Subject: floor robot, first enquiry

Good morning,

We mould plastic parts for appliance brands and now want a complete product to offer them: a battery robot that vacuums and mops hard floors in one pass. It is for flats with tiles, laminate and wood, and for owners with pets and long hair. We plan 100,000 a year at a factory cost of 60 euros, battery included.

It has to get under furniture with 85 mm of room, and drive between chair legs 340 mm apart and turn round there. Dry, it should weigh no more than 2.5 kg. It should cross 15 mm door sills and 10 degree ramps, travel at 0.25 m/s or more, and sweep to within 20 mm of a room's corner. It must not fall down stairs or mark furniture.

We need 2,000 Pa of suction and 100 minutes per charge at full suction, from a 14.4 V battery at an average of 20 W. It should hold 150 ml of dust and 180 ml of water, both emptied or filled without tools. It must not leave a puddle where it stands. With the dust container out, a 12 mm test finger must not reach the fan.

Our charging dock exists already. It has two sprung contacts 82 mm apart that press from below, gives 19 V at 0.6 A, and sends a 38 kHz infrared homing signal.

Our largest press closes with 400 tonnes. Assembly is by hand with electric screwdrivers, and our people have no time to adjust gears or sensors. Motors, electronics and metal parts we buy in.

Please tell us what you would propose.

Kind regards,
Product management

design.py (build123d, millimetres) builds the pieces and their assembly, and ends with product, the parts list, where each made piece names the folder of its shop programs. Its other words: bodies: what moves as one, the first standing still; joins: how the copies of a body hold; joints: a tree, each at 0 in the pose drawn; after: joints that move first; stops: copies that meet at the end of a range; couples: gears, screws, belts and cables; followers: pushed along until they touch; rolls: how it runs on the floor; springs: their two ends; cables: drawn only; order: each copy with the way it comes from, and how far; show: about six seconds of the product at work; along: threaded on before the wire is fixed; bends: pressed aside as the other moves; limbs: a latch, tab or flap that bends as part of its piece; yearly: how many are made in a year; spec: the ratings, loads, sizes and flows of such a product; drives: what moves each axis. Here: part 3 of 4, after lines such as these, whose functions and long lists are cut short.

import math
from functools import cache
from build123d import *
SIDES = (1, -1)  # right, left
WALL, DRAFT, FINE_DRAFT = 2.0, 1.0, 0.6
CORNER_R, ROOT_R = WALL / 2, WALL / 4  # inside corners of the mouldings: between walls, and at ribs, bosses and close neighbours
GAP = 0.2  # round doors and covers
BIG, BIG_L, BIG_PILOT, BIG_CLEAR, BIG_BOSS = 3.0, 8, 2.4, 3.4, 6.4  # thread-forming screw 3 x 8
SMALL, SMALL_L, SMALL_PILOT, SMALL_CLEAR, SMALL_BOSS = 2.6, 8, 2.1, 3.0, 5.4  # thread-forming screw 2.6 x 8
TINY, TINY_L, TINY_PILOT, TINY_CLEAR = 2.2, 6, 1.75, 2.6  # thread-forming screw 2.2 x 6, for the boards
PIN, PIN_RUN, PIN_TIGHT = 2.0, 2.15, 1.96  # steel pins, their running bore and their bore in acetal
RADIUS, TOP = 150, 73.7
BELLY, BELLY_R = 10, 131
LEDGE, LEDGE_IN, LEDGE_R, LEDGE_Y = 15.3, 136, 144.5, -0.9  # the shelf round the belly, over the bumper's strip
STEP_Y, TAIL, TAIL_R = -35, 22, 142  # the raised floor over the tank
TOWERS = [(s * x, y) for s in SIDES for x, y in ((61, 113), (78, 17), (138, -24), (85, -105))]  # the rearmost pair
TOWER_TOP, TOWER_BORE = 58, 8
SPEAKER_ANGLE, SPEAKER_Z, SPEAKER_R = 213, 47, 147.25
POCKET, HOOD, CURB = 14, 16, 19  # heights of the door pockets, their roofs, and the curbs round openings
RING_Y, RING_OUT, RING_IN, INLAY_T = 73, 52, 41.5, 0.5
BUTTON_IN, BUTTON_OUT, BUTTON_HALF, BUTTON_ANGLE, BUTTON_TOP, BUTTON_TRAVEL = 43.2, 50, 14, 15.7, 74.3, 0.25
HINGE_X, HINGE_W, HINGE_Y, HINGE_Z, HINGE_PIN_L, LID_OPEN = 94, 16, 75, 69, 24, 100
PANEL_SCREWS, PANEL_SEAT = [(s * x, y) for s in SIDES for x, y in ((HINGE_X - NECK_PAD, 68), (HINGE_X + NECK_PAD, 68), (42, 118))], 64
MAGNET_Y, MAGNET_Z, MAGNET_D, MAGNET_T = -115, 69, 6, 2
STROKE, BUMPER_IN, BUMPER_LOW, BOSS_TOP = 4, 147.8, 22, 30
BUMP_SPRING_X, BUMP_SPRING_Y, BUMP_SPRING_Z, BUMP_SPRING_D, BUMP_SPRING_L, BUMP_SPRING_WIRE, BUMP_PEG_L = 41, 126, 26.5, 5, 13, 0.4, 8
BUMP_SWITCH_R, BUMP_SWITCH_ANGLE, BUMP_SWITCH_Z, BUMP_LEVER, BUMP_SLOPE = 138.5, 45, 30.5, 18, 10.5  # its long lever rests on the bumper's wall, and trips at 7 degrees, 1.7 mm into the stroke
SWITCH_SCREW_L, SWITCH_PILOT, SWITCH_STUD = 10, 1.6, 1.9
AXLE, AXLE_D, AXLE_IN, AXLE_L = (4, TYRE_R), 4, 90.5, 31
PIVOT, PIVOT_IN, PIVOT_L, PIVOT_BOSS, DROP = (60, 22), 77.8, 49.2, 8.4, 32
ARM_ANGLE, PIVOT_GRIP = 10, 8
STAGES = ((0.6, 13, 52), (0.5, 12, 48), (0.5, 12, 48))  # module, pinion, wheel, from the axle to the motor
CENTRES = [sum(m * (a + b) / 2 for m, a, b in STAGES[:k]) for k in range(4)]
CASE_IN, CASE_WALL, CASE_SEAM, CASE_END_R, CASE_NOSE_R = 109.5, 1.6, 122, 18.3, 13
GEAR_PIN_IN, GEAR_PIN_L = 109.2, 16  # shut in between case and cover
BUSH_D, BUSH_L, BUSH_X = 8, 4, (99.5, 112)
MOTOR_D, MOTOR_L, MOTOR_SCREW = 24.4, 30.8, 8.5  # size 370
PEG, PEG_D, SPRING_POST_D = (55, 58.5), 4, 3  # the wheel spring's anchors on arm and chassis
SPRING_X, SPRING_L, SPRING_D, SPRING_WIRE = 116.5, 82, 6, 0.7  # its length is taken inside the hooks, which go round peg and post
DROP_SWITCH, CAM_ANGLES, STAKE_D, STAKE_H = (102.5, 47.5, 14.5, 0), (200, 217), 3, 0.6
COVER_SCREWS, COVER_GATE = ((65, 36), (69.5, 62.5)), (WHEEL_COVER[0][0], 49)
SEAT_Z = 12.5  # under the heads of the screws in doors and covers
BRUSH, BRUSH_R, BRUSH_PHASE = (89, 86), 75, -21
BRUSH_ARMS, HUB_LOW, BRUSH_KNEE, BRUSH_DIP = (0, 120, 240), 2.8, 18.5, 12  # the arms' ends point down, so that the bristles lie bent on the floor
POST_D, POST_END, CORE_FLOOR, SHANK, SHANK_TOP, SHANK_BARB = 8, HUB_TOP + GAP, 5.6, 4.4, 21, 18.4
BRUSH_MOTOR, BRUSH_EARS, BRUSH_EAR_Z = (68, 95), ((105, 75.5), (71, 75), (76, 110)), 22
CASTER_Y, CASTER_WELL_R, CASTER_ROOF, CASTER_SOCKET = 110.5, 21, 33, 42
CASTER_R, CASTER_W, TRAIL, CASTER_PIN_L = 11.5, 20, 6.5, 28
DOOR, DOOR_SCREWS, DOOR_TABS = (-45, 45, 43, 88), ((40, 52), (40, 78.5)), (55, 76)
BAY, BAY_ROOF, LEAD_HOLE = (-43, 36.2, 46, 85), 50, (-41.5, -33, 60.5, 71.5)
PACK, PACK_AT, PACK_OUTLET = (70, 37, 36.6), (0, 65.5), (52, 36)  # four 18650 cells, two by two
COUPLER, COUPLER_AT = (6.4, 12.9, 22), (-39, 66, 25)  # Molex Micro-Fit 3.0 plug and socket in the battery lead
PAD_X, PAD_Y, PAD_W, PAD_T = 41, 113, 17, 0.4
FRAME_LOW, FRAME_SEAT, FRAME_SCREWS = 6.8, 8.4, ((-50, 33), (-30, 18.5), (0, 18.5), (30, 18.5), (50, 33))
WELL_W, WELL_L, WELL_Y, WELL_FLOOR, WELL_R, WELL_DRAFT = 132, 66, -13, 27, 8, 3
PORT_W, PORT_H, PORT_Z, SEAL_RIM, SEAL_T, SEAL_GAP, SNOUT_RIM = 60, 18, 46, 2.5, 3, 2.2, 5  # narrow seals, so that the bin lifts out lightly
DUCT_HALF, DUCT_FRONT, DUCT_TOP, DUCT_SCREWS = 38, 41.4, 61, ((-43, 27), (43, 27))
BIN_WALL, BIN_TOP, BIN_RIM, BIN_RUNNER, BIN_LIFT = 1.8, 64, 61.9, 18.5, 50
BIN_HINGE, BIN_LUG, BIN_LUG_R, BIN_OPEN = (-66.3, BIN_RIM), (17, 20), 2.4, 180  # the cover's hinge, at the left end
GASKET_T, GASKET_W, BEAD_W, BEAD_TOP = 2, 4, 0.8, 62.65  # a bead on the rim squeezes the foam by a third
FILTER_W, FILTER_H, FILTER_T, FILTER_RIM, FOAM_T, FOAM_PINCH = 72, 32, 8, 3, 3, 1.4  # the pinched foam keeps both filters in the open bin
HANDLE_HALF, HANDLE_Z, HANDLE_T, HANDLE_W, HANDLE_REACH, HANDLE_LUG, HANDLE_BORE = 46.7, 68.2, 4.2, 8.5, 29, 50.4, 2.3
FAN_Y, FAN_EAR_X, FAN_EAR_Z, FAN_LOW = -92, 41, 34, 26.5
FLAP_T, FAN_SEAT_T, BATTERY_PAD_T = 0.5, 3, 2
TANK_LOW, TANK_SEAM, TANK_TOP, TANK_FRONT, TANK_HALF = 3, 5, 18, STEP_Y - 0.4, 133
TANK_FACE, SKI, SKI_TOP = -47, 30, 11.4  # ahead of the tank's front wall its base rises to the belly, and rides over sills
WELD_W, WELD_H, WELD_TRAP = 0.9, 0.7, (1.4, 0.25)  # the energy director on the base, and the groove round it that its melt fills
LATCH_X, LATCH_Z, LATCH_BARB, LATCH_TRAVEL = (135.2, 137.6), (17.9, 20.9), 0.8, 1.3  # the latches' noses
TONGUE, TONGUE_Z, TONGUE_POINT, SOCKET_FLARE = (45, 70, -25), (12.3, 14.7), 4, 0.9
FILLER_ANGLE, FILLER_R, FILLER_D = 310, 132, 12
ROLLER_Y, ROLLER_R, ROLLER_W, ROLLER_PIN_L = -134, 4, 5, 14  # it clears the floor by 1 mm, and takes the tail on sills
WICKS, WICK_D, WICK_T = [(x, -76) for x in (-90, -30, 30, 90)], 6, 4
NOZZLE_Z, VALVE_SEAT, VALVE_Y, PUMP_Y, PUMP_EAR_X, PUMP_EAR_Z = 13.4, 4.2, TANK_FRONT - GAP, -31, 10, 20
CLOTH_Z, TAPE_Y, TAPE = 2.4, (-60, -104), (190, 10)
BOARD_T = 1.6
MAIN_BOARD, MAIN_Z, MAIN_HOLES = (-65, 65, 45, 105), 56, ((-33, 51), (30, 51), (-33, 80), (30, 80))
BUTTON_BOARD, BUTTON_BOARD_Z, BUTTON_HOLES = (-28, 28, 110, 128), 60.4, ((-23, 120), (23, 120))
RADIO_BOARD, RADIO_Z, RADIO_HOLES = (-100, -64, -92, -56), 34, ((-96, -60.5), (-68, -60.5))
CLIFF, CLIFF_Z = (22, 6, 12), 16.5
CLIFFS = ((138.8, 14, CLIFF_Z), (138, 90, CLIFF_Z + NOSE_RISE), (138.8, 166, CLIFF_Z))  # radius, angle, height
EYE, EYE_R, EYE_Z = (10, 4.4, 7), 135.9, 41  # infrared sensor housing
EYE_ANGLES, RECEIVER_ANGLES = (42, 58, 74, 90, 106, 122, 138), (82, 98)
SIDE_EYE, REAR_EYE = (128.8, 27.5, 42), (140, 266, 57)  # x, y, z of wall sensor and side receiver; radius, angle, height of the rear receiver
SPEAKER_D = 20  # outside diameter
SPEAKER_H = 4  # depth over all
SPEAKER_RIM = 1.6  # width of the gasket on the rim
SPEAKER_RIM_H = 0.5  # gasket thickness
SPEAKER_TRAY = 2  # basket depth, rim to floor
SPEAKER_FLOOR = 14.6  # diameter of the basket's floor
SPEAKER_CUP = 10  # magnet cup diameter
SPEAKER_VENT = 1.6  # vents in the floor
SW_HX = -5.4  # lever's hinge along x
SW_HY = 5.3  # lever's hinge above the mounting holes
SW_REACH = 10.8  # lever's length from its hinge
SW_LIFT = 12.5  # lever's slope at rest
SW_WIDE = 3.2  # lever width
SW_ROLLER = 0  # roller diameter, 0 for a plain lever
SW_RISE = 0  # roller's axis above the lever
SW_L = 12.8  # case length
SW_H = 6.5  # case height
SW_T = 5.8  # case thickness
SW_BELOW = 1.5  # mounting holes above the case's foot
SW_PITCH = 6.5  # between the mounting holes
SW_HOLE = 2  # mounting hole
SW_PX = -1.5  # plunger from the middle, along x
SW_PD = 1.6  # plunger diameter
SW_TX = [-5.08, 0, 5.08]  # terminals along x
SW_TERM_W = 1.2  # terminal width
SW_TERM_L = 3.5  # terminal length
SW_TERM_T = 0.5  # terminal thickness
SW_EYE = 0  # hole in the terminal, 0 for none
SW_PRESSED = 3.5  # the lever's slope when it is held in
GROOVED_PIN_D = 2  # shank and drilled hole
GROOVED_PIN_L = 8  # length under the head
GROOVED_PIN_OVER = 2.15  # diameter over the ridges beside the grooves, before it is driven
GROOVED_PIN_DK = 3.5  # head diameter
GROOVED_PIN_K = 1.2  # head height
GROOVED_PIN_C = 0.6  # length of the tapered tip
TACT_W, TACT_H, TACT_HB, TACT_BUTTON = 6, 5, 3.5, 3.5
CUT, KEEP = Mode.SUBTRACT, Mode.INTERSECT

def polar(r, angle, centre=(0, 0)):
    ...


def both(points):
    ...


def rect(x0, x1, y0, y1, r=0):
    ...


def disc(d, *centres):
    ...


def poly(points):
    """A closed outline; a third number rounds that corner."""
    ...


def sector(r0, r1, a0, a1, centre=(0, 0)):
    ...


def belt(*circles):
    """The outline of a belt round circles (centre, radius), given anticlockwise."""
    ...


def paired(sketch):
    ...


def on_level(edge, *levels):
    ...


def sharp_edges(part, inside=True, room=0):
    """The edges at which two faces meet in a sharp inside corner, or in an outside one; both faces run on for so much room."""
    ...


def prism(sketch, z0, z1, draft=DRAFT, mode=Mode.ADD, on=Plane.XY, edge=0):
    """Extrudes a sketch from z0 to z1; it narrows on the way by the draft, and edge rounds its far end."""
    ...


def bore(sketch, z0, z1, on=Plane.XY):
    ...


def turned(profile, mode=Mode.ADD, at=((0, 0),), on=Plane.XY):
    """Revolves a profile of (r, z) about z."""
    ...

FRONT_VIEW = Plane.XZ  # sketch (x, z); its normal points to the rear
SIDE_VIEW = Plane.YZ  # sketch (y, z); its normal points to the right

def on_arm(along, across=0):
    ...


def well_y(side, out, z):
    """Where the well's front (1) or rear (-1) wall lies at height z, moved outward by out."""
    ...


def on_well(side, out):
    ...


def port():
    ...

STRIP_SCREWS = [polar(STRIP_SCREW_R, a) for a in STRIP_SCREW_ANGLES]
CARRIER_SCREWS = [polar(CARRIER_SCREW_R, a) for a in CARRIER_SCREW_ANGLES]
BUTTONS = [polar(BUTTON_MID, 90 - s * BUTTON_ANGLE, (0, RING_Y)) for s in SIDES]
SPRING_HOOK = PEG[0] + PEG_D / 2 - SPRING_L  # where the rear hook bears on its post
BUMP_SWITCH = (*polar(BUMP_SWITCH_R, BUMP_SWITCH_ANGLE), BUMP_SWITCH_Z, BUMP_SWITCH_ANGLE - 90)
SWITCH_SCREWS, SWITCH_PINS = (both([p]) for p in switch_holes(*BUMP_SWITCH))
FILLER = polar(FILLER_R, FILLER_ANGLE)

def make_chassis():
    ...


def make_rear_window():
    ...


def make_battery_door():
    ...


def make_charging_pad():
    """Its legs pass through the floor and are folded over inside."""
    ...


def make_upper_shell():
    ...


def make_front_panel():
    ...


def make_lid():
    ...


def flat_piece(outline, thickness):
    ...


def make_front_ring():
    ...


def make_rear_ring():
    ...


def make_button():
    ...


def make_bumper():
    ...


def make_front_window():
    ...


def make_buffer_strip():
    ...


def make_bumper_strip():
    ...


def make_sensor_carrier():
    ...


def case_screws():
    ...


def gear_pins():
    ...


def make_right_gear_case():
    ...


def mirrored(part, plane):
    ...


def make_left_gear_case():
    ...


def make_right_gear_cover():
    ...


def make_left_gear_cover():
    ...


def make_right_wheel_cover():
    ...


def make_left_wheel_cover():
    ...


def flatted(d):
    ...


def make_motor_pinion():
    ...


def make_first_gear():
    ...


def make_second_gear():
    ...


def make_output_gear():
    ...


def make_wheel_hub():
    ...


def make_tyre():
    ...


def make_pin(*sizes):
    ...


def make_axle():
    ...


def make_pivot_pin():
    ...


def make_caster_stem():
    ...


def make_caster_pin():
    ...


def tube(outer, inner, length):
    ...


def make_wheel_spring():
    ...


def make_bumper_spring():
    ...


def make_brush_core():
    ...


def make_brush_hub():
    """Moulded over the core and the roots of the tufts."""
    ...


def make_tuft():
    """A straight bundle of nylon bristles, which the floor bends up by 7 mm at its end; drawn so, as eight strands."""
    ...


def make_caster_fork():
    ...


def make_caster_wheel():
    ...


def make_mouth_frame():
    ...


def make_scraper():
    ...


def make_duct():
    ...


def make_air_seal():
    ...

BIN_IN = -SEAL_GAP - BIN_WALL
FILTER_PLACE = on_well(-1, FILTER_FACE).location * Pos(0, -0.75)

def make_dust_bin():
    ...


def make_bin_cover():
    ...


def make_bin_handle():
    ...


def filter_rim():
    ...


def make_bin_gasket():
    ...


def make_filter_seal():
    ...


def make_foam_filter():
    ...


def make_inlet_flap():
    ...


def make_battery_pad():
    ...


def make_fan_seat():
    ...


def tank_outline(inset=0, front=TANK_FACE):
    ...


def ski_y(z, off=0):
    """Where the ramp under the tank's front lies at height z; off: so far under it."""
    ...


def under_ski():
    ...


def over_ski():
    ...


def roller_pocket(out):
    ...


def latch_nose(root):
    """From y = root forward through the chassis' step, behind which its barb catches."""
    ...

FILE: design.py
def make_tank():
    roof, (inner, outer), end = TANK_TOP - WALL, LATCH_X, TANK_FRONT - 0.4
    latch = poly([(127.6, -76), (128.8, -76.4), (139.6, -61, 6), (140.2, -49.5, 3), (outer, -46.5), (outer, end), (inner, end), (inner, -47.4), (137.6, -50.3),
                  (137.1, -60), (134.6, -63.6, CORNER_R), (132, -63.6)])
    with BuildPart() as latches:
        prism(paired(latch), TANK_SEAM, LATCH_Z[1], FINE_DRAFT)
        prism(rect(-160, 160, -160, end - 7), TAIL, TANK_TOP - 1.5, DRAFT, CUT)
        prism(paired(latch_nose(end - 3)), *LATCH_Z, 0)
        bore(under_ski(), -RADIUS, RADIUS, SIDE_VIEW)
    with BuildPart() as tongues:  # pointed, so that they find their sockets
        section, neck = paired(rect(*TONGUE[:2], *TONGUE_Z)), TONGUE[2] - TONGUE_POINT
        prism(section, -neck, 1 - TANK_FACE, -FINE_DRAFT, on=FRONT_VIEW)
        prism(section, -neck, -TONGUE[2], 10, on=FRONT_VIEW)
        corners = [poly([(x - s * 0.1, neck), (x + s * 3.5, TONGUE[2] + 0.1), (x - s * 0.1, TONGUE[2] + 0.1)]) for x, s in zip(TONGUE, SIDES)]
        bore(paired(Sketch() + corners), 0, TAIL)
    with BuildPart() as room:
        prism(tank_outline(WALL), TANK_SEAM, roof, 1.5, edge=CORNER_R)
        walls = roller_pocket(1.6) + paired(rect(108, 109.4, -88, -54) + rect(58, 59.4, -112, -56) + rect(12, 46, -95, -93.6))
        prism(walls, roof, TANK_SEAM, FINE_DRAFT, CUT)  # the roller's dry pocket, baffles
        prism(roller_pocket(0) - paired(rect(5.6, 10, ROLLER_Y - 2, ROLLER_Y + 2)), TANK_SEAM, roof, FINE_DRAFT)
        fillet([e for e in sharp_edges(room.part, inside=False) if not on_level(e, TANK_SEAM)], ROOT_R)
    with BuildPart() as tank:
        prism(tank_outline(), TANK_SEAM, TANK_TOP, 1.5)
        add(latches.part)
        fillet(tank.faces().sort_by_distance((0, FAN_Y, TAIL))[0].edges(), 1.2)
        add(tongues.part)
        fillet([e for e in sharp_edges(tank.part) if TONGUE[0] - 1 < abs((e @ 0.5).X) < TONGUE[1] + 1], ROOT_R)
        prism(disc(VALVE_SEAT + 2.4, (0, NOZZLE_Z)), 1 - TANK_FACE, -VALVE_Y, FINE_DRAFT, on=FRONT_VIEW)  # air port
        add(room.part, mode=CUT)
        bore(disc(FILLER_D, FILLER), roof - 1, TAIL)
        prism(disc(VALVE_SEAT, (0, NOZZLE_Z)), -VALVE_Y, 3 - TANK_FACE, FINE_DRAFT, CUT, FRONT_VIEW)
        bore(disc(PIN_RUN, (ROLLER_Y, TANK_SEAM)), -ROLLER_PIN_L / 2 - GAP, ROLLER_PIN_L / 2 + GAP, SIDE_VIEW)
    return tank.part


def weld_lines(width):
    return tank_outline((WALL - width) / 2) - tank_outline((WALL + width) / 2) + (roller_pocket(0.8 + width / 2) - roller_pocket(0.8 - width / 2))


def tank_base(welded):
    with BuildPart() as base:
        prism(tank_outline(0, TANK_FRONT), TANK_SEAM, TANK_LOW, 10)
        prism(tank_outline(0, TANK_FRONT) & rect(-160, 160, TANK_FACE, 0), TANK_SEAM, SKI_TOP, 0)
        bore(under_ski() + over_ski(), -RADIUS, RADIUS, SIDE_VIEW)
        bore(rect(-4, 4, TANK_FRONT - 5.5, 0, 2), 0, TANK_TOP)  # clear of the air port
        prism(tank_outline(WALL + 0.15) - tank_outline(WALL + 1.35), TANK_SEAM, TANK_SEAM + 1.2, 0)  # locates the weld
        if not welded:
            floor = TANK_SEAM - WELD_TRAP[1]
            bore(weld_lines(WELD_TRAP[0]), floor, TANK_SEAM)
            prism(weld_lines(WELD_W), floor, floor + WELD_H, 30)
        prism(disc(WICK_D + 3, *WICKS), TANK_SEAM, CLOTH_Z + WICK_T + 1.2)
        bore(disc(WICK_D - 0.3, *WICKS), 0, CLOTH_Z + WICK_T)
        bore(Sketch() + [rect(x - 0.7, x + 0.7, y - WICK_D, y + WICK_D) for x, y in WICKS], TANK_SEAM, TANK_TOP)  # slits let the water in down to the floor
        bore(rect(-ROLLER_W / 2 - 0.4, ROLLER_W / 2 + 0.4, ROLLER_Y - ROLLER_R - 0.6, ROLLER_Y + ROLLER_R + 0.6) + rect(-5.2, 5.2, ROLLER_Y - 2, ROLLER_Y + 2), 0, TANK_TOP)
        bore(disc(PIN_RUN, (ROLLER_Y, TANK_SEAM)), -ROLLER_PIN_L / 2 - GAP, ROLLER_PIN_L / 2 + GAP, SIDE_VIEW)
    return base.part


def make_tank_base():
    return tank_base(welded=True)


def make_fill_plug():
    r, roof = FILLER_D / 2, TANK_TOP - WALL
    with BuildPart() as plug:
        prism(rect(-10, 15, -17, 17, 4), TANK_TOP, TANK_TOP + 2.6, 5)
        turned([(r - 2, TANK_TOP), (r + 0.3, TANK_TOP), (r + 0.3, roof - 0.5), (r - 0.6, roof - 2), (r - 2, roof - 2)])
    return plug.part


def make_rear_roller():
    half = ROLLER_W / 2
    with BuildPart() as roller:
        turned([(PIN_RUN / 2, -half), (ROLLER_R - 0.5, -half, 0.8), (ROLLER_R, 0), (ROLLER_R - 0.5, half, 0.8), (PIN_RUN / 2, half)])
    return roller.part


def make_wick():
    return flat_piece(disc(WICK_D), WICK_T)


# ---------------------------------------------------------------- boards
def make_board(size, holes):
    return flat_piece(rect(*size, 2) - disc(TINY_CLEAR, *holes), BOARD_T)


def make_main_board():
    return make_board(MAIN_BOARD, MAIN_HOLES)


def make_button_board():
    return make_board(BUTTON_BOARD, BUTTON_HOLES)


def make_radio_board():
    return make_board(RADIO_BOARD, RADIO_HOLES)


# ---------------------------------------------------------------- bought parts
def make_screw(d, length, head, height, point=True):
    tip = [(0.1 * d, -length), (d / 2, 0.8 * d - length)] if point else [(d / 2 - 0.3, -length), (d / 2, 0.3 - length)]
    with BuildPart() as screw:
        turned([(0, -length), *tip, (d / 2, 0), (head / 2, 0), (head / 2, height * 0.5), (head / 3, height), (0, height)])
        bore(rect(-d / 2, d / 2, -0.3, 0.3) + rect(-0.3, 0.3, -d / 2, d / 2), height * 0.4, height + 1)
    return screw.part


def make_grooved_pin_pin():
    with BuildPart() as pin:
        with BuildSketch():
            Circle(GROOVED_PIN_D / 2)
            for side in (-17, 17):  # a ridge stands up on both sides of each groove
                with PolarLocations(GROOVED_PIN_OVER / 2 - 0.07 * GROOVED_PIN_D, 3, start_angle=side - 90):
                    Circle(0.07 * GROOVED_PIN_D)
            with PolarLocations(GROOVED_PIN_D / 2, 3, start_angle=-90):
                Rectangle(0.2 * GROOVED_PIN_D, 0.2 * GROOVED_PIN_D, rotation=45, mode=Mode.SUBTRACT)
        extrude(amount=-(GROOVED_PIN_L - GROOVED_PIN_C))
        with Locations((0, 0, -GROOVED_PIN_L + GROOVED_PIN_C / 2)):
            Cone(0.38 * GROOVED_PIN_D, 0.49 * GROOVED_PIN_D, GROOVED_PIN_C)
        with BuildSketch(Plane.XZ):
            with BuildLine():
                TangentArc((0, GROOVED_PIN_K), (GROOVED_PIN_DK / 2, 0), tangent=(1, 0))
                Polyline((GROOVED_PIN_DK / 2, 0), (0, 0), (0, GROOVED_PIN_K))
            make_face()
        revolve(axis=Axis.Z)
    return pin.part


def make_wheel_motor():
    r = MOTOR_D / 2
    with BuildPart() as motor:
        turned([(1.05, 1.5), (3.1, 1.5), (3.1, 0), (r, 0, 0.8), (r, 2 - MOTOR_L), (r - 0.3, 2 - MOTOR_L), (r - 0.3, -MOTOR_L), (1.05, -MOTOR_L), (1.05, 3 - MOTOR_L), (8.2, 3 - MOTOR_L), (8.2, -4), (1.05, -4)])
        prism(disc(22) - disc(4), -MOTOR_L, -MOTOR_L - 1.2, 0)  # encoder board
        prism(rect(-2, 2, 7, 9) + rect(-2, 2, -9, -7) + rect(-10, -7, -4, 4), -MOTOR_L - 1.2, -MOTOR_L - 4, 0)  # Hall sensors and socket
        bore(disc(2.5, (0, MOTOR_SCREW), (0, -MOTOR_SCREW)), -3, 1)
    return motor.part


def make_wheel_motor_rotor():
    with BuildPart() as rotor:
        turned([(0, 6), (1, 6), (1, -5), (7.8, -5), (7.8, -21), (3, -21), (3, -26), (1, -26), (1, -MOTOR_L - 1.8), (6, -MOTOR_L - 1.8), (6, -MOTOR_L - 4.2), (0, -MOTOR_L - 4.2)])
        bore(disc(2 * PIN) - flatted(PIN), 1.8, 7)
    return rotor.part


@cache
def make_right_brush_gearmotor():
    low = LEDGE + WALL
    with BuildPart() as unit:
        prism(belt((BRUSH, 12.5), (BRUSH_MOTOR, 12.5)), low, low + 10.5, 0)
        prism(belt(*[(p, 3.4) for p in (BRUSH_EARS[1], BRUSH_EARS[0], BRUSH_EARS[2])]) - disc(SMALL_CLEAR, *BRUSH_EARS), BRUSH_EAR_Z, BRUSH_EAR_Z + WALL, 0)
        prism(disc(MOTOR_D, BRUSH_MOTOR), low + 10.5, low + 23, 0)
        prism(disc(6, BRUSH_MOTOR) + disc(1.6, *[polar(8, a, BRUSH_MOTOR) for a in (120, 300)]), low + 23, low + 24.5, 0)
        prism(disc(POST_D + 3, BRUSH), low, POCKET + 0.3, 0)
        bore(disc(POST_D + 0.1, BRUSH), 0, low + 8)
        bore(disc(12.2, BRUSH), low + 2, low + 5.2)
    return unit.part


def make_left_brush_gearmotor():
    return mirrored(make_right_brush_gearmotor(), Plane.YZ)


def make_brush_post():
    low, half = LEDGE + WALL, SHANK / 2 + 0.08
    with BuildPart() as post:
        prism(disc(POST_D), POST_END, low + 7.8, 0)
        prism(disc(12), low + 2.1, low + 5.1, 0)
        bore(rect(-half, half, -half, half), POST_END, SHANK_TOP)
        bore(rect(-half - 0.7, half + 0.7, -1.2, 1.2), SHANK_BARB, SHANK_TOP)
    return post.part


def volute(out):
    return belt(((0, 2), 31 + out), ((-1, -1), 31.5 + out), ((2, -2), 31.2 + out)) + rect(2 - out, 31 + out, -46 - 2 * (out == 0), -5)


def make_fan():
    def snout(inset):
        face = WALL + SEAL_GAP + inset
        low, top = PORT_Z - PORT_H / 2 - SNOUT_RIM + inset, PORT_Z + PORT_H / 2 + SNOUT_RIM - inset
        back = well_y(-1, WALL + SEAL_GAP, PORT_Z) - FAN_Y - 8 + inset
        return poly([(well_y(-1, face, low) - FAN_Y, low), (well_y(-1, face, top) - FAN_Y, top), (-16 + inset, top, 6), (-16 + inset, 48 + inset), (back, 48 + inset), (back, low)])

    with BuildPart() as fan:
        prism(volute(1.5), FAN_EAR_Z, 48, 0)
        prism(snout(0), -PORT_W / 2 - SNOUT_RIM, PORT_W / 2 + SNOUT_RIM, 0, on=SIDE_VIEW)
        prism(disc(36), FAN_LOW, FAN_EAR_Z, 0)
        prism(belt(((-FAN_EAR_X, 0), 4.5), ((FAN_EAR_X, 0), 4.5)) - disc(BIG_CLEAR, *both([(FAN_EAR_X, 0)])), FAN_EAR_Z, FAN_EAR_Z + WALL, 0)
        bore(volute(0), FAN_EAR_Z + 1.5, 46.5)
        bore(snout(1.5), -PORT_W / 2 - 3, PORT_W / 2 + 3, SIDE_VIEW)
        bore(port(), FAN_Y - well_y(-1, WALL + SEAL_GAP + 2.5, PORT_Z), -60, FRONT_VIEW)
        bore(disc(24), 45, 52)  # inlet
        bore(disc(27) - disc(20), FAN_LOW + 3, 40)  # the rotor runs round the stator
        bore(disc(3.1), FAN_LOW + 1, 40)
    return fan.part


def make_impeller():
    low = FAN_EAR_Z + 1.7
    blade = sector(20, 21, 95, 150, (26, -4)).moved(Pos(5, -2))
    with BuildPart() as impeller:
        turned([(0, FAN_LOW + 1.2), (1.5, FAN_LOW + 1.2), (1.5, low), (10.4, low), (10.4, FAN_LOW + 3.6), (13, FAN_LOW + 3.6), (13, low), (28, low), (28, low + 1.5), (0, low + 1.5)])
        prism(Sketch() + [Rot(0, 0, a) * (blade & disc(55)) for a in range(0, 360, 40)], low + 1.5, low + 8.5, 0)
        prism(disc(56) - disc(24), low + 8.5, low + 9.7, 0)
    return impeller.part


def make_air_pump():
    low = BELLY + WALL
    with BuildPart() as pump:
        prism(rect(-6, 6, PUMP_Y, PUMP_Y + 12), low + 0.1, low + 12, 0)
        prism(disc(11.6, (0, low + 6)), -PUMP_Y - 12, -PUMP_Y - 32, 0, on=FRONT_VIEW)
        prism(disc(2.2, (0, NOZZLE_Z)) - disc(1, (0, NOZZLE_Z)), -PUMP_Y, -TANK_FRONT + 3, 0, on=FRONT_VIEW)
        ears = both([(PUMP_EAR_X, PUMP_Y + 6)])
        prism(belt(*[(p, 3) for p in ears]) - disc(SMALL_CLEAR, *ears), PUMP_EAR_Z, PUMP_EAR_Z + 1.2, 0)
    return pump.part


def make_air_valve():
    """It seals round the pump's nozzle, and lets air into the tank but no water out; z points into the tank."""
    r = VALVE_SEAT / 2 + 0.1
    with BuildPart() as valve:
        turned([(1.4, -0.4), (r + 0.5, -0.4), (r + 0.5, 0), (r, 0), (r, WALL), (r + 0.25, WALL + 0.2), (r - 0.3, 4.6), (0, 4.6), (0, 4), (0.9, 4), (0.9, 0.5)])
        prism(poly([(-1.1, 4.6), (1.1, 4.6), (0.3, 7.5), (-0.3, 7.5)]), -1.5, 1.5, 0, on=SIDE_VIEW)  # the bill
    return valve.part


def make_battery():
    length, width, height = PACK
    y, z = PACK_OUTLET[0] - PACK_AT[1], PACK_OUTLET[1] - BAY_ROOF + height
    with BuildPart() as pack:
        prism(rect(-width / 2, width / 2, 0, height, 9), -length / 2, length / 2, 0, on=SIDE_VIEW)
        fillet(sharp_edges(pack.part, inside=False), 1)  # the sleeve is shrunk over the cells' rims
        prism(rect(y - 3, y + 3, z, z + 5, 1), -length / 2, -length / 2 - 6.5, 0, on=SIDE_VIEW)  # where its lead leaves
    return pack.part


def coupler_outline(inset):
    x, y = COUPLER[0] / 2 - inset, COUPLER[1] / 2 - inset
    return rect(-x, x, -y, y)


def make_battery_plug():
    return flat_piece(coupler_outline(1.05), 14)


def make_battery_socket():
    with BuildPart() as socket:
        prism(coupler_outline(0), 6, COUPLER[2], 0)
        bore(coupler_outline(1), 0, 14)
    return socket.part


def make_fine_filter():
    with BuildPart() as element:
        prism(filter_rim(), 0, FILTER_T, 0)
        folds = [(1 - FILTER_W / 2 + k * 2.5, 1 + k % 2 * 5.2) for k in range(29)]
        prism(poly(folds + [(x, z + 1) for x, z in folds[::-1]]), 1 - FILTER_H / 2, FILTER_H / 2 - 1, 0, on=FRONT_VIEW)
    return element.part


def make_eye(lenses):
    """An infrared sensor in its housing; it looks along +x."""
    with BuildPart() as eye:
        prism(rect(0, EYE[1], -EYE[0] / 2, EYE[0] / 2), 0, EYE[2], 0)
        turned([(0, EYE[1]), (1.5, EYE[1]), (1.2, EYE[1] + 0.7), (0, EYE[1] + 0.9)], at=[(y, EYE[2] / 2) for y in lenses], on=SIDE_VIEW)
    return eye.part


def make_cliff_sensor():
    length, width, height = CLIFF
    with BuildPart() as sensor:
        prism(rect(-width / 2, width / 2, -length / 2, length / 2), 0, height, 0)
        bore(rect(-1.6, 1.6, 1, 9, 0.5) + rect(-1.6, 1.6, -9, -1, 0.5), -1, 0.5)
    return sensor.part


def make_speaker_basket():
    a, b, g = SPEAKER_D / 2 - SPEAKER_RIM - 0.8, SPEAKER_FLOOR / 2, -SPEAKER_RIM_H
    with BuildPart() as basket:
        with BuildSketch(Plane.XZ):  # 0.5 mm sheet, pressed to a tray with a flat rim
            with BuildLine():
                Polyline((0, -SPEAKER_TRAY), (b, -SPEAKER_TRAY), (a, g), (SPEAKER_D / 2, g), (SPEAKER_D / 2, g - 0.5), (a + 0.5, g - 0.5), (b + 0.4, -SPEAKER_TRAY - 0.5), (0, -SPEAKER_TRAY - 0.5), close=True)
            make_face()
        revolve(axis=Axis.Z)
        with PolarLocations((SPEAKER_CUP + SPEAKER_FLOOR) / 4, 6):
            Cylinder(SPEAKER_VENT / 2, 100, mode=Mode.SUBTRACT)
        with Locations((0, 0, -SPEAKER_H)):
            Cylinder(SPEAKER_CUP / 2, SPEAKER_H - SPEAKER_TRAY, align=(Align.CENTER, Align.CENTER, Align.MIN))  # the magnet in its cup
        fillet(basket.edges().group_by(Axis.Z)[0], 0.5)
    return basket.part


def make_speaker_cone():
    a, g, c = SPEAKER_D / 2 - SPEAKER_RIM, -SPEAKER_RIM_H, SPEAKER_CUP * 0.36
    roll, low = 0.07 * SPEAKER_D, -SPEAKER_TRAY + 0.6
    with BuildPart() as cone:
        with BuildSketch(Plane.XZ):  # rim, roll, cone and dome: one curve drawn twice, 0.25 mm apart
            with BuildLine():
                for up in (0, 0.25):
                    Line((a - 0.02, g + up), (a - 0.8, g + up))
                    ThreePointArc((a - 0.8, g + up), (a - 0.8 - roll / 2, g + up + 0.1 * roll), (a - 0.8 - roll, g + up))
                    Line((a - 0.8 - roll, g + up), (c, low + up))
                    ThreePointArc((c, low + up), (c / 2, low + up + 0.19 * c), (0, low + up + 0.25 * c))
                Line((a - 0.02, g), (a - 0.02, g + 0.25))
                Line((0, low + 0.25 * c), (0, low + 0.25 * c + 0.25))
            make_face()
        revolve(axis=Axis.Z)
    return cone.part


def make_speaker_gasket():
    with BuildPart() as gasket:
        Cylinder(SPEAKER_D / 2, SPEAKER_RIM_H, align=(Align.CENTER, Align.CENTER, Align.MAX))
        Cylinder(SPEAKER_D / 2 - SPEAKER_RIM, SPEAKER_RIM_H, align=(Align.CENTER, Align.CENTER, Align.MAX), mode=Mode.SUBTRACT)
    return gasket.part


def make_speaker_terminals():
    wide = (SPEAKER_FLOOR - SPEAKER_CUP) / 2 - 0.6
    with BuildPart() as terminals:
        with Locations((0, -(SPEAKER_FLOOR + SPEAKER_CUP) / 4, -SPEAKER_TRAY - 0.5)):
            Box(SPEAKER_CUP * 0.38, wide, 0.6, align=(Align.CENTER, Align.CENTER, Align.MAX))
        with Locations((-SPEAKER_CUP * 0.1, -(SPEAKER_FLOOR + SPEAKER_CUP) / 4, -SPEAKER_TRAY - 1.1), (SPEAKER_CUP * 0.1, -(SPEAKER_FLOOR + SPEAKER_CUP) / 4, -SPEAKER_TRAY - 1.1)):
            Cylinder(min(wide, SPEAKER_CUP * 0.2) * 0.4, 0.2, align=(Align.CENTER, Align.CENTER, Align.MAX))  # solder
    return terminals.part


def make_sw_case():
    top = SW_H - SW_BELOW
    with BuildPart() as case:
        with Locations((0, top - SW_H / 2, SW_T / 2)):
            Box(SW_L, SW_H, SW_T)
        chamfer(case.edges().filter_by(Axis.Z), 0.4)
        with Locations((-SW_PITCH / 2, 0, SW_T / 2), (SW_PITCH / 2, 0, SW_T / 2)):
            Cylinder(SW_HOLE / 2, SW_T, mode=Mode.SUBTRACT)
        with Locations((SW_PX, top - 1.4, SW_T / 2)):
            Box(SW_PD + 0.9, 2.8, SW_PD + 0.1, mode=Mode.SUBTRACT)  # the plunger's guide
        with Locations((SW_HX, SW_HY, SW_T / 2)):
            Cylinder(0.65, SW_WIDE + 0.2, mode=Mode.SUBTRACT)  # groove for the lever's hinge
        with BuildSketch(Plane.XY.offset(SW_T - 1.2)):
            with Locations((0, top - SW_H / 2)):
                Rectangle(SW_L, SW_H)
                Rectangle(SW_L - 0.4, SW_H - 0.4, mode=Mode.SUBTRACT)
        extrude(amount=0.15, mode=Mode.SUBTRACT)  # joint of case and cover
    return case.part

def make_sw_lever(reach):
    under = (SW_PX - SW_HX) * math.tan(math.radians(SW_LIFT)) + SW_HY  # the lever's height over the plunger
    foot = SW_H - SW_BELOW - 1
    with BuildPart() as lever:
        with Locations(Location((SW_HX, SW_HY, SW_T / 2), (0, 0, SW_LIFT))):
            Cylinder(0.6, SW_WIDE)  # rolled end, the hinge
            with Locations((reach / 2, 0, 0)):
                Box(reach, 0.3, SW_WIDE)
            if SW_ROLLER:
                with Locations((reach, SW_RISE / 2 + 0.3, SW_WIDE / 2 - 0.15), (reach, SW_RISE / 2 + 0.3, 0.15 - SW_WIDE / 2)):
                    Box(2, SW_RISE + 0.9, 0.3)  # ears
                with Locations((reach, SW_RISE, 0)):
                    Cylinder(SW_ROLLER / 2, SW_WIDE - 0.6)
                    Cylinder(0.6, SW_WIDE + 0.4)
        with Locations(Location((SW_PX, (under - 0.1 + foot) / 2, SW_T / 2), (90, 0, 0))):
            Cylinder(SW_PD / 2, under - 0.1 - foot)  # the plunger, which follows the lever
    return lever.part


def make_sw_terminals():
    with BuildPart() as tabs:
        with Locations(*[(x, -SW_BELOW - SW_TERM_L / 2, SW_T / 2) for x in SW_TX]):
            Box(SW_TERM_T, SW_TERM_L, SW_TERM_W)
        if SW_EYE:
            with Locations(*[Location((x, -SW_BELOW - SW_TERM_L + 2.2, SW_T / 2), (0, 90, 0)) for x in SW_TX]):
                Cylinder(SW_EYE / 2, 2, mode=Mode.SUBTRACT)
    return tabs.part


def make_tact_body():
    with BuildPart() as body:
        prism(rect(-TACT_W / 2, TACT_W / 2, -TACT_W / 2, TACT_W / 2), 0, TACT_HB, 0)
        prism(rect(-4.5, 4.5, 1.9, 2.6) + rect(-4.5, 4.5, -2.6, -1.9), 0, 0.3, 0)
        bore(disc(TACT_BUTTON + 0.2), TACT_HB - 0.8 - BUTTON_TRAVEL, TACT_H)
    return body.part


def make_tact_plunger():
    with BuildPart() as plunger:
        prism(disc(TACT_BUTTON), TACT_HB - 0.8, TACT_H, 0)
    return plunger.part


def make_mop_cloth():
    def outline(inset):
        notch = poly([(-30 - inset * 1.3, -150), (30 + inset * 1.3, -150), (8 + inset * 0.5, -120 + inset, 10 + inset), (-8 - inset * 0.5, -120 + inset, 10 + inset)])
        with BuildSketch(mode=Mode.PRIVATE) as sketch:
            add((disc(2 * (147 - inset)) & rect(inset - 134.5, 134.5 - inset, -160, TANK_FRONT - 1 - inset, 1)) - notch)
            fillet(sketch.vertices().sort_by(Axis.Y)[:2], 11 - inset)
        return sketch.sketch

    low, tape = 0.7, TANK_LOW - CLOTH_Z
    hem = BELLY - 1.8  # its bound front edge follows the ramp, and lies on a hook tape there
    section = poly([(-160, low), (ski_y(low, tape + 2), low), (ski_y(hem - 0.5, tape + 0.6), hem - 0.5), (ski_y(hem, tape), hem), (ski_y(CLOTH_Z, tape), CLOTH_Z), (-160, CLOTH_Z)])
    flat = rect(-160, 160, -160, TANK_FACE - 2)
    with BuildPart() as cloth:
        prism(outline(0), -2, BELLY, 0)
        prism(section, -160, 160, 0, KEEP, SIDE_VIEW)
        prism((outline(0) - outline(4)) & flat, low - 0.5, low, 0)  # bound edge
        prism(outline(5) & (Sketch() + [rect(-160, 160, y - 3, y) for y in range(TANK_FACE - 2, -140, -5)]), 0, low, 0)  # ribs
    return cloth.part


def make_hook_tape():
    return flat_piece(rect(-TAPE[0] / 2, TAPE[0] / 2, -TAPE[1] / 2, TAPE[1] / 2, 2), TANK_LOW - CLOTH_Z)


# ---------------------------------------------------------------- places
def axial(side, point, x=0, angle=0):
    """On a wheel module: z points outboard from x, through the point (y, z)."""
    return Plane((side * x, *point), x_dir=(0, *polar(1, angle)), z_dir=(side, 0, 0)).location


def from_below(x, y, z):
    return Pos(x, y, z) * Rot(180, 0, 0)


def forward(x, y, z):
    return Plane((x, y, z), z_dir=(0, 1, 0)).location


def radial(r, angle, z):
    return Pos(*polar(r, angle), z) * Rot(0, 0, angle)


def switch_place(side, x, y, z, turn):
    return Pos(side * x, y, z + SW_T / 2) * Rot(0, 0, side * turn) * Rot(0, 90 - side * 90, 0) * Pos(0, 0, -SW_T / 2)


def lever_place(side, at, slope):
    return switch_place(side, *at) * Pos(SW_HX, SW_HY) * Rot(0, 0, slope - SW_LIFT) * Pos(-SW_HX, -SW_HY)


def lever_hinge(side, at):
    return (switch_place(side, *at) * Pos(SW_HX, SW_HY, SW_T / 2)).position


SPEAKER_PLACE = radial(SPEAKER_R, SPEAKER_ANGLE, SPEAKER_Z) * Rot(0, 90, 0)


def side_eye_place(side):
    return Pos(side * SIDE_EYE[0], *SIDE_EYE[1:]) * Rot(0, 0, 90 - side * 90)


def brush_place(side):
    return Pos(side * BRUSH[0], BRUSH[1]) * Rot(0, 0, 90 + side * (BRUSH_PHASE - 90))


if __name__ == "__main__":
    big, small, motor_screw = make_screw(BIG, BIG_L, 5.7, 2.5), make_screw(SMALL, SMALL_L, 4.9, 2.15), make_screw(2.5, 4, 5, 2.1, point=False)
    tiny, switch_screw = make_screw(TINY, TINY_L, 4.2, 1.83), make_screw(SW_HOLE, SWITCH_SCREW_L, 3.8, 1.66)
    hinge_pin, gear_pin, handle_pin, magnet = make_pin(PIN, HINGE_PIN_L), make_pin(PIN, GEAR_PIN_L), make_grooved_pin_pin(), flat_piece(disc(MAGNET_D), MAGNET_T)
    bush, seal, pad, button = tube(BUSH_D, AXLE_D + 0.04, BUSH_L), make_air_seal(), make_charging_pad(), make_button()
    motor, rotor, motor_pinion = make_wheel_motor(), make_wheel_motor_rotor(), make_motor_pinion()
    first_gear, second_gear, output_gear = make_first_gear(), make_second_gear(), make_output_gear()
    hub, tyre, axle, pivot_pin = make_wheel_hub(), make_tyre(), make_axle(), make_pivot_pin()
    wheel_spring, bumper_spring, switch_case, switch_terminals = make_wheel_spring(), make_bumper_spring(), make_sw_case(), make_sw_terminals()
    switch_lever, long_lever = make_sw_lever(SW_REACH), make_sw_lever(BUMP_LEVER)
    post, core, brush_hub, tuft = make_brush_post(), make_brush_core(), make_brush_hub(), make_tuft()
    eye, receiver, cliff = make_eye((-2.4, 2.4)), make_eye((0,)), make_cliff_sensor()
    tact_body, tact_plunger, wick, tape = make_tact_body(), make_tact_plunger(), make_wick(), make_hook_tape()
    half_tooth = 180 / STAGES[2][1]
    assembly = Compound(children=[
        Pos() * make_chassis(),  # Chassis-1
        Pos() * make_rear_window(),  # Rear window-1
        *[Pos(s * PAD_X, PAD_Y, BELLY) * pad for s in SIDES],  # Charging pad
        *[radial(*at) * cliff for at in CLIFFS],  # Cliff sensor
        Pos(*PACK_AT, BAY_ROOF - PACK[2]) * make_battery(),  # Battery-1
        Pos(*COUPLER_AT) * make_battery_plug(),  # Battery plug-1
        Pos(*COUPLER_AT) * make_battery_socket(),  # Battery socket-1
        Pos(*PACK_AT, BELLY + WALL) * make_battery_pad(),  # Battery pad-1
        Pos() * make_battery_door(),  # Battery door-1
        *[from_below(*p, SEAT_Z) * big for p in DOOR_SCREWS],  # Door screw
        Pos(0, CASTER_Y) * make_caster_fork(),  # Caster fork-1
        from_below(0, CASTER_Y, CASTER_SOCKET + GAP) * make_caster_stem(),  # Caster stem-1
        axial(1, (CASTER_Y - TRAIL, CASTER_R)) * make_caster_wheel(),  # Caster wheel-1
        axial(1, (CASTER_Y - TRAIL, CASTER_R), -CASTER_PIN_L / 2) * make_caster_pin(),  # Caster pin-1
        Pos() * make_right_wheel_cover(),  # Right wheel cover-1
        Pos() * make_left_wheel_cover(),  # Left wheel cover-1
        *[from_below(*p, SEAT_Z) * big for p in both(COVER_SCREWS)],  # Wheel cover screw
        SIDE_VIEW.location * make_right_gear_case(),  # Right gear case-1
        SIDE_VIEW.location * make_left_gear_case(),  # Left gear case-1
        SIDE_VIEW.location * make_right_gear_cover(),  # Right gear cover-1
        SIDE_VIEW.location * make_left_gear_cover(),  # Left gear cover-1
        *[axial(s, p, CASE_SEAM + CASE_WALL) * small for s in SIDES for p in case_screws()],  # Gear cover screw
        *[axial(s, PIVOT, PIVOT_IN) * pivot_pin for s in SIDES],  # Pivot pin
        *[axial(s, on_arm(CENTRES[3]), CASE_IN, ARM_ANGLE) * motor for s in SIDES],  # Wheel motor
        *[axial(s, on_arm(CENTRES[3]), CASE_IN, ARM_ANGLE + half_tooth) * rotor for s in SIDES],  # Wheel motor rotor
        *[axial(s, on_arm(CENTRES[3], k * MOTOR_SCREW), CASE_IN + CASE_WALL) * motor_screw for s in SIDES for k in SIDES],  # Motor screw
        *[axial(s, on_arm(CENTRES[3]), 0, ARM_ANGLE + half_tooth) * motor_pinion for s in SIDES],  # Motor pinion
        *[axial(s, on_arm(CENTRES[2]), 0, ARM_ANGLE + half_tooth) * first_gear for s in SIDES],  # First gear
        *[axial(s, on_arm(CENTRES[1]), 0, ARM_ANGLE) * second_gear for s in SIDES],  # Second gear
        *[axial(s, AXLE, 0, ARM_ANGLE) * output_gear for s in SIDES],  # Output gear
        *[axial(s, p, GEAR_PIN_IN) * gear_pin for s in SIDES for p in gear_pins()],  # Gear pin
        *[axial(s, AXLE, x) * bush for s in SIDES for x in BUSH_X],  # Axle bush
        *[axial(s, AXLE, AXLE_IN) * axle for s in SIDES],  # Axle
        *[axial(s, AXLE) * hub for s in SIDES],  # Wheel hub
        *[axial(s, AXLE, 0, -90) * tyre for s in SIDES],  # Tyre
        *[forward(s * SPRING_X, SPRING_HOOK, PEG[1]) * wheel_spring for s in SIDES],  # Wheel spring
        *[switch_place(s, *DROP_SWITCH) * switch_case for s in SIDES],  # Drop switch
        *[lever_place(s, DROP_SWITCH, SW_PRESSED) * switch_lever for s in SIDES],  # Drop switch lever
        *[switch_place(s, *DROP_SWITCH) * switch_terminals for s in SIDES],  # Drop switch terminals
        Pos() * make_right_brush_gearmotor(),  # Right brush gearmotor-1
        Pos() * make_left_brush_gearmotor(),  # Left brush gearmotor-1
        *[Pos(*p, BRUSH_EAR_Z + WALL) * small for p in both(BRUSH_EARS)],  # Gearmotor screw
        *[brush_place(s) * post for s in SIDES],  # Brush post
        *[brush_place(s) * core for s in SIDES],  # Brush core
        *[brush_place(s) * brush_hub for s in SIDES],  # Brush hub
        *[brush_place(s) * Rot(0, 0, a) * tuft for s in SIDES for a in BRUSH_ARMS],  # Bristle tuft
        Pos() * make_mouth_frame(),  # Mouth frame-1
        Pos() * make_scraper(),  # Scraper lip-1
        *[from_below(*p, FRAME_SEAT) * small for p in FRAME_SCREWS],  # Mouth screw
        Pos() * make_duct(),  # Duct-1
        *[Pos(*p, CURB + WALL) * big for p in DUCT_SCREWS],  # Duct screw
        *[on_well(s, out).location * seal for out in (WALL + SEAL_GAP - SEAL_T, -SEAL_GAP) for s in SIDES],  # Air seal
        Pos(0, FAN_Y) * make_fan(),  # Fan-1
        Pos(0, FAN_Y) * make_impeller(),  # Fan impeller-1
        Pos(0, FAN_Y, TAIL + WALL) * make_fan_seat(),  # Fan seat-1
        *[Pos(s * FAN_EAR_X, FAN_Y, FAN_EAR_Z + WALL) * big for s in SIDES],  # Fan screw
        Pos() * make_air_pump(),  # Air pump-1
        *[Pos(s * PUMP_EAR_X, PUMP_Y + 6, PUMP_EAR_Z + 1.2) * small for s in SIDES],  # Pump screw
        SPEAKER_PLACE * make_speaker_basket(),  # Speaker-1
        SPEAKER_PLACE * make_speaker_cone(),  # Speaker cone-1
        SPEAKER_PLACE * make_speaker_gasket(),  # Speaker gasket-1
        SPEAKER_PLACE * make_speaker_terminals(),  # Speaker terminals-1
        Pos() * make_sensor_carrier(),  # Sensor carrier-1
        *[Pos(*p, EYE_Z) * small for p in CARRIER_SCREWS],  # Carrier screw
        *[radial(EYE_R, a, EYE_Z) * eye for a in EYE_ANGLES],  # Obstacle sensor
        side_eye_place(1) * eye,  # Wall sensor-1
        *[at * receiver for at in [*(radial(EYE_R, a, EYE_Z) for a in RECEIVER_ANGLES), side_eye_place(-1), radial(*REAR_EYE)]],  # Infrared receiver
        Pos(0, 0, MAIN_Z) * make_main_board(),  # Main board-1
        Pos(0, 0, RADIO_Z) * make_radio_board(),  # Radio board-1
        Pos(0, 0, BUTTON_BOARD_Z) * make_button_board(),  # Button board-1
        *[Pos(*p, z + BOARD_T) * tiny for holes, z in ((MAIN_HOLES, MAIN_Z), (RADIO_HOLES, RADIO_Z)) for p in holes],  # Board screw
        *[from_below(*p, BUTTON_BOARD_Z) * tiny for p in BUTTON_HOLES],  # Board screw
        *[Pos(*p, BUTTON_BOARD_Z + BOARD_T) * tact_body for p in BUTTONS],  # Tactile switch
        *[Pos(*p, BUTTON_BOARD_Z + BOARD_T) * tact_plunger for p in BUTTONS],  # Tactile switch plunger
        Pos() * make_upper_shell(),  # Upper shell-1
        *[from_below(*p, TOWER_TOP - WALL) * big for p in TOWERS],  # Shell screw
        Pos() * make_front_panel(),  # Front panel-1
        *[from_below(*p, PANEL_SEAT - WALL) * big for p in PANEL_SCREWS],  # Panel screw
        Pos(0, 0, TOP - INLAY_T) * make_front_ring(),  # Front ring-1
        *[Pos(0, RING_Y) * Rot(0, 0, -s * BUTTON_ANGLE) * button for s in SIDES],  # Button
        Pos() * make_lid(),  # Lid-1
        Pos(0, 0, TOP - INLAY_T) * make_rear_ring(),  # Rear ring-1
        *[axial(s, (HINGE_Y, HINGE_Z), HINGE_X - HINGE_PIN_L / 2) * hinge_pin for s in SIDES],  # Hinge pin
        *[Pos(0, MAGNET_Y, z) * magnet for z in (MAGNET_Z - MAGNET_T, MAGNET_Z)],  # Lid magnet
        Pos() * make_dust_bin(),  # Dust bin-1
        Pos() * make_bin_cover(),  # Bin cover-1
        Pos() * make_bin_handle(),  # Bin handle-1
        *[axial(s, (WELL_Y, HANDLE_Z), HANDLE_LUG) * handle_pin for s in SIDES],  # Handle pin
        *[Plane((BIN_HINGE[0], WELL_Y + s * BIN_LUG[1], BIN_HINGE[1]), z_dir=(0, s, 0)).location * handle_pin for s in SIDES],  # Cover pin
        on_well(1, BIN_IN - FLAP_T).location * make_inlet_flap(),  # Inlet flap-1
        Pos(0, 0, BIN_TOP - GASKET_T) * make_bin_gasket(),  # Bin gasket-1
        FILTER_PLACE * Pos(0, 0, -FOAM_T) * make_foam_filter(),  # Foam filter-1
        FILTER_PLACE * make_fine_filter(),  # Fine filter-1
        FILTER_PLACE * Pos(0, 0, FILTER_T) * make_filter_seal(),  # Filter seal-1
        Pos() * make_bumper(),  # Bumper-1
        Pos() * make_front_window(),  # Front window-1
        Pos() * make_buffer_strip(),  # Buffer strip-1
        Pos() * make_bumper_strip(),  # Bumper strip-1
        *[from_below(*p, BUMPER_LOW - WALL) * small for p in STRIP_SCREWS],  # Bumper screw
        *[forward(s * BUMP_SPRING_X, BUMP_SPRING_Y, BUMP_SPRING_Z) * bumper_spring for s in SIDES],  # Bumper spring
        *[switch_place(s, *BUMP_SWITCH) * switch_case for s in SIDES],  # Bump switch
        *[lever_place(s, BUMP_SWITCH, BUMP_SLOPE) * long_lever for s in SIDES],  # Bump switch lever
        *[switch_place(s, *BUMP_SWITCH) * switch_terminals for s in SIDES],  # Bump switch terminals
        *[from_below(*p, BUMP_SWITCH_Z) * switch_screw for p in SWITCH_SCREWS],  # Switch screw
        Pos() * make_tank(),  # Water tank-1
        Pos() * make_tank_base(),  # Tank base-1
        radial(FILLER_R, FILLER_ANGLE, 0) * make_fill_plug(),  # Fill plug-1
        Pos(0, VALVE_Y, NOZZLE_Z) * Rot(90, 0, 0) * make_air_valve(),  # Air valve-1
        axial(1, (ROLLER_Y, TANK_SEAM)) * make_rear_roller(),  # Rear roller-1
        axial(1, (ROLLER_Y, TANK_SEAM), -ROLLER_PIN_L / 2) * make_pin(PIN, ROLLER_PIN_L),  # Roller pin-1
        *[Pos(*p, CLOTH_Z) * wick for p in WICKS],  # Wick
        *[at * Pos(0, 0, CLOTH_Z - TANK_LOW) * tape for at in [*(Pos(0, y, TANK_LOW) for y in TAPE_Y), Pos(0, ski_y(5.9), 5.9) * Rot(SKI, 0, 0)]],  # Hook tape
        Pos() * make_mop_cloth(),  # Mop cloth-1
    ])


# ---------------------------------------------------------------- product
def made(name, material, finish, **more):
    return {name: {"folder": name.lower().replace(" ", "_"), "material": material, "finish": finish, **more}}


def bought(name, what, material, finish, grams, **more):
    return {name: {"bought": what, "material": material, "finish": finish, "grams": grams, **more}}


def copies(name, first, last=None):
    return [f"{name}-{k}" for k in (range(first, last + 1) if last else range(1, first + 1))]


def put(what, way=None, travel=40, **more):
    return {"put": [what] if isinstance(what, str) else what, **({"from": way, "travel": travel} if way else {}), **more}


def group(name, *steps):
    return {"group": name, "steps": list(steps)}


def hinge(name, on, at, axis, **more):
    return {"name": name, "type": "hinge", "on": on, "moves": name, "at": list(at), "axis": axis, **more}


def slide(name, on, at, axis, travel, **more):
    return {"name": name, "type": "slide", "on": on, "moves": name, "at": list(at), "axis": axis, "range": [0, travel], **more}


UP, DOWN, AHEAD, BACK, RIGHT, LEFT = [0, 0, 1], [0, 0, -1], [0, 1, 0], [0, -1, 0], [1, 0, 0], [-1, 0, 0]
BLACK, GREY, GLOSS, WHITE, TINT = "#34363d plastic", "#5f636b plastic", "#16181d plastic", "white plastic", "#55677d plastic"
POM = "acetal (POM)"
MOTOR = "brushed DC motor 370, 12 V, 6500 rpm, 3.2 mN m, with magnetic Hall encoder"
GEARMOTOR = "side brush DC gear motor 12 V 1 W, gearbox 40:1, 150 rpm, 0.03 N m"
FAN_RPM = 19000  # sealed, at full suction; with the mouth open its 15 W hold about 15000
FAN = f"brushless fan motor with blower 14.4 V 15 W, {FAN_RPM} rpm, 2000 Pa, with driver and Hall speed output"
SWITCH = "subminiature microswitch with lever, 13 x 6, 3 A, PCB"
LIGHT_SWITCH = "subminiature microswitch with 18 mm lever, 13 x 6, 0.2 N, 1 A, PCB"
SPEAKER = "small loudspeaker 20 x 4, 32 ohm, 0.25 W"
TACT = "tactile switch 6 x 6 x 5, surface mount, 1.6 N"
CONNECTOR = "Molex Micro-Fit 3.0 wire-to-wire connector pair, 3 way, 7 A"
CLOTH = "ribbed microfibre mop pad with self-adhesive hook-and-loop tape"
EYE_PAIR = "infrared reflex sensor 3.3 V, emitter and phototransistor in a housing"

pieces = {}
for name in ("Chassis", "Upper shell", "Battery door", "Mouth frame", "Duct", "Bumper", "Bumper strip", "Sensor carrier", "Wheel hub", "Bin handle"):
    pieces |= made(name, "ABS", BLACK)
for name in ("Right wheel cover", "Left wheel cover"):
    pieces |= made(name, "ABS", BLACK, set=True)
for name in ("Right gear case", "Left gear case", "Right gear cover", "Left gear cover"):
    pieces |= made(name, "ABS", GLOSS)
for name in ("Motor pinion", "First gear", "Second gear", "Output gear"):
    pieces |= made(name, POM, WHITE)
for name in ("Caster fork", "Caster wheel", "Rear roller"):
    pieces |= made(name, POM, BLACK)
for name in ("Axle", "Pivot pin", "Caster stem", "Caster pin"):
    pieces |= made(name, "cold-heading steel C10C", "nickel")
for name in ("Main board", "Button board", "Radio board"):
    pieces |= made(name, "FR4", "green")
for name in ("Front window", "Rear window", "Front ring", "Rear ring", "Button"):  # windows and keys are smoked: infrared and the status light pass
    pieces |= made(name, "PC", GLOSS)
for entry in (
    made("Front panel", "ABS", GREY), made("Lid", "ABS", GREY), made("Dust bin", "ABS", "clear"), made("Bin cover", "ABS", "clear"),  # the clear grade is MABS
    made("Water tank", "ABS", TINT), made("Tank base", "ABS", TINT, set=True), made("Fill plug", "silicone", "#f2f2ec rubber"), made("Wick", "felt", "white felt"),
    made("Tyre", "TPE", "#8b8d90 rubber"), made("Scraper lip", "TPE", "black rubber"), made("Buffer strip", "rubber EPDM", "black rubber"),
    made("Brush core", "PP", "#a6c93a plastic"), made("Brush hub", "TPE", "#b4b8ae rubber"), made("Charging pad", "brass C260", "nickel", set=True),
    *[made(name, "foam", "black foam") for name in ("Air seal", "Filter seal", "Bin gasket", "Battery pad")],
    made("Foam filter", "foam", "grey foam"),  # open-cell, while the seals are closed-cell
    made("Inlet flap", "rubber NR", "black rubber"), made("Fan seat", "rubber EPDM", "black rubber"),
    made("Wheel spring", "spring steel", "steel"), made("Bumper spring", "stainless steel 304", "stainless steel"),
    bought("Wheel motor", MOTOR, "steel", "zinc steel", 44,
           threads=[{"male": False, "d": 2.5, "pitch": 0.45, "from": [0, s * MOTOR_SCREW, 0], "to": [0, s * MOTOR_SCREW, -3]} for s in SIDES]),
    bought("Wheel motor rotor", MOTOR, "steel", "steel", 16),
    bought("Right brush gearmotor", GEARMOTOR, "pa6", "#d9d5c5 plastic", 44), bought("Left brush gearmotor", GEARMOTOR, "pa6", "#d9d5c5 plastic", 44),
    bought("Brush post", GEARMOTOR, "pom", WHITE, 2), bought("Bristle tuft", "nylon bristle tuft, 0.2 mm filaments", "pa6", "#9aa0a6 plastic", 0.4, flexible=True),
    bought("Fan", FAN, "pbt", BLACK, 85), bought("Fan impeller", FAN, "pbt", WHITE, 25),
    bought("Air pump", "micro diaphragm air pump 5 V 0.4 W", "pa6", WHITE, 14), bought("Air valve", "silicone duckbill check valve 4 mm", "silicone", "white rubber", 0.08),
    bought("Battery", "lithium-ion battery pack 14.4 V 2.55 Ah, 6 A, four 18650 cells, with protection board and thermistor", "steel", "#2a6fd0 plastic", 200),
    bought("Battery plug", CONNECTOR, "pa6", BLACK, 0.9), bought("Battery socket", CONNECTOR, "pa6", BLACK, 1.3),
    bought("Fine filter", "pleated HEPA filter 72 x 32 x 8", "paper", "white", 6),
    bought("Obstacle sensor", EYE_PAIR, "pc", GLOSS, 0.8), bought("Wall sensor", EYE_PAIR, "pc", GLOSS, 0.8),
    bought("Infrared receiver", "infrared receiver 38 kHz 3.3 V in a housing", "pc", GLOSS, 0.7),
    bought("Cliff sensor", "infrared cliff sensor 3.3 V, emitter and receiver in a housing", "pc", GLOSS, 2.5),
    bought("Speaker", SPEAKER, "zinc steel", "zinc steel", 2.4), bought("Speaker cone", SPEAKER, "paper or polyester film", "black", 0.08, flexible=True),
    bought("Speaker gasket", SPEAKER, "grey board", "grey", 0.04), bought("Speaker terminals", SPEAKER, "epoxy board with solder pads", "green", 0.01),
    *[bought(name + part, what, *look) for name, what in (("Drop switch", SWITCH), ("Bump switch", LIGHT_SWITCH))
      for part, *look in (("", "pbt", "black plastic", 0.45), (" lever", "stainless steel 301", "stainless steel", 0.1), (" terminals", "brass", "silver-plated", 0.066))],
    bought("Tactile switch", TACT, "pa6", "black plastic", 0.25), bought("Tactile switch plunger", TACT, "pom", "grey plastic", 0.03),
    *[bought(name, "grooved pin 2 x 8, round head, steel, ISO 8746", "mild steel", "zinc steel", 0.25) for name in ("Handle pin", "Cover pin")],
    bought("Axle bush", "sintered bronze bush 4 x 8 x 4", "sintered bronze SINT-A50, oil-soaked", "bronze, brass-coloured", 1.0),
    bought("Mop cloth", CLOTH, "fabric", "#aeab98 fabric", 30), bought("Hook tape", CLOTH, "fabric", "black fabric", 1),  # sold as a set; the cloth peels off its tape
):
    pieces |= entry
for what, names in (
    ("TAPPING 3x8", ("Door screw", "Wheel cover screw", "Duct screw", "Fan screw", "Shell screw", "Panel screw")),
    ("TAPPING 2.6x8", ("Gear cover screw", "Mouth screw", "Pump screw", "Gearmotor screw", "Carrier screw", "Bumper screw")),
    ("TAPPING 2.2x6", ("Board screw",)), ("TAPPING 2x10", ("Switch screw",)),
    ("ISO7045 M2.5x4", ("Motor screw",)),  # bought with a nylon locking patch
    ("ISO2338 2x16", ("Gear pin",)), ("ISO2338 2x24", ("Hinge pin",)), ("ISO2338 2x14", ("Roller pin",)), ("MAGNET 6x2", ("Lid magnet",)),
):
    pieces |= {name: {"bought": what} for name in names}

bodies = {
    "chassis": ["Chassis-1"],
    "bumper": ["Bumper-1", "Front window-1", "Buffer strip-1", "Bumper strip-1", *copies("Bumper screw", 6)],
    "lid": ["Lid-1", "Rear ring-1", "Lid magnet-2"],
    "bin": ["Dust bin-1", "Inlet flap-1", "Foam filter-1", "Fine filter-1", "Filter seal-1", *copies("Cover pin", 2), *copies("Air seal", 3, 4)],
    "bin cover": ["Bin cover-1", "Bin gasket-1", *copies("Handle pin", 2)],
    "bin handle": ["Bin handle-1"],
    "caster swivel": ["Caster fork-1", "Caster stem-1"],
    "caster wheel": ["Caster wheel-1", "Caster pin-1"],
    "rear roller": ["Rear roller-1"],
    "fan": ["Fan impeller-1"],
}
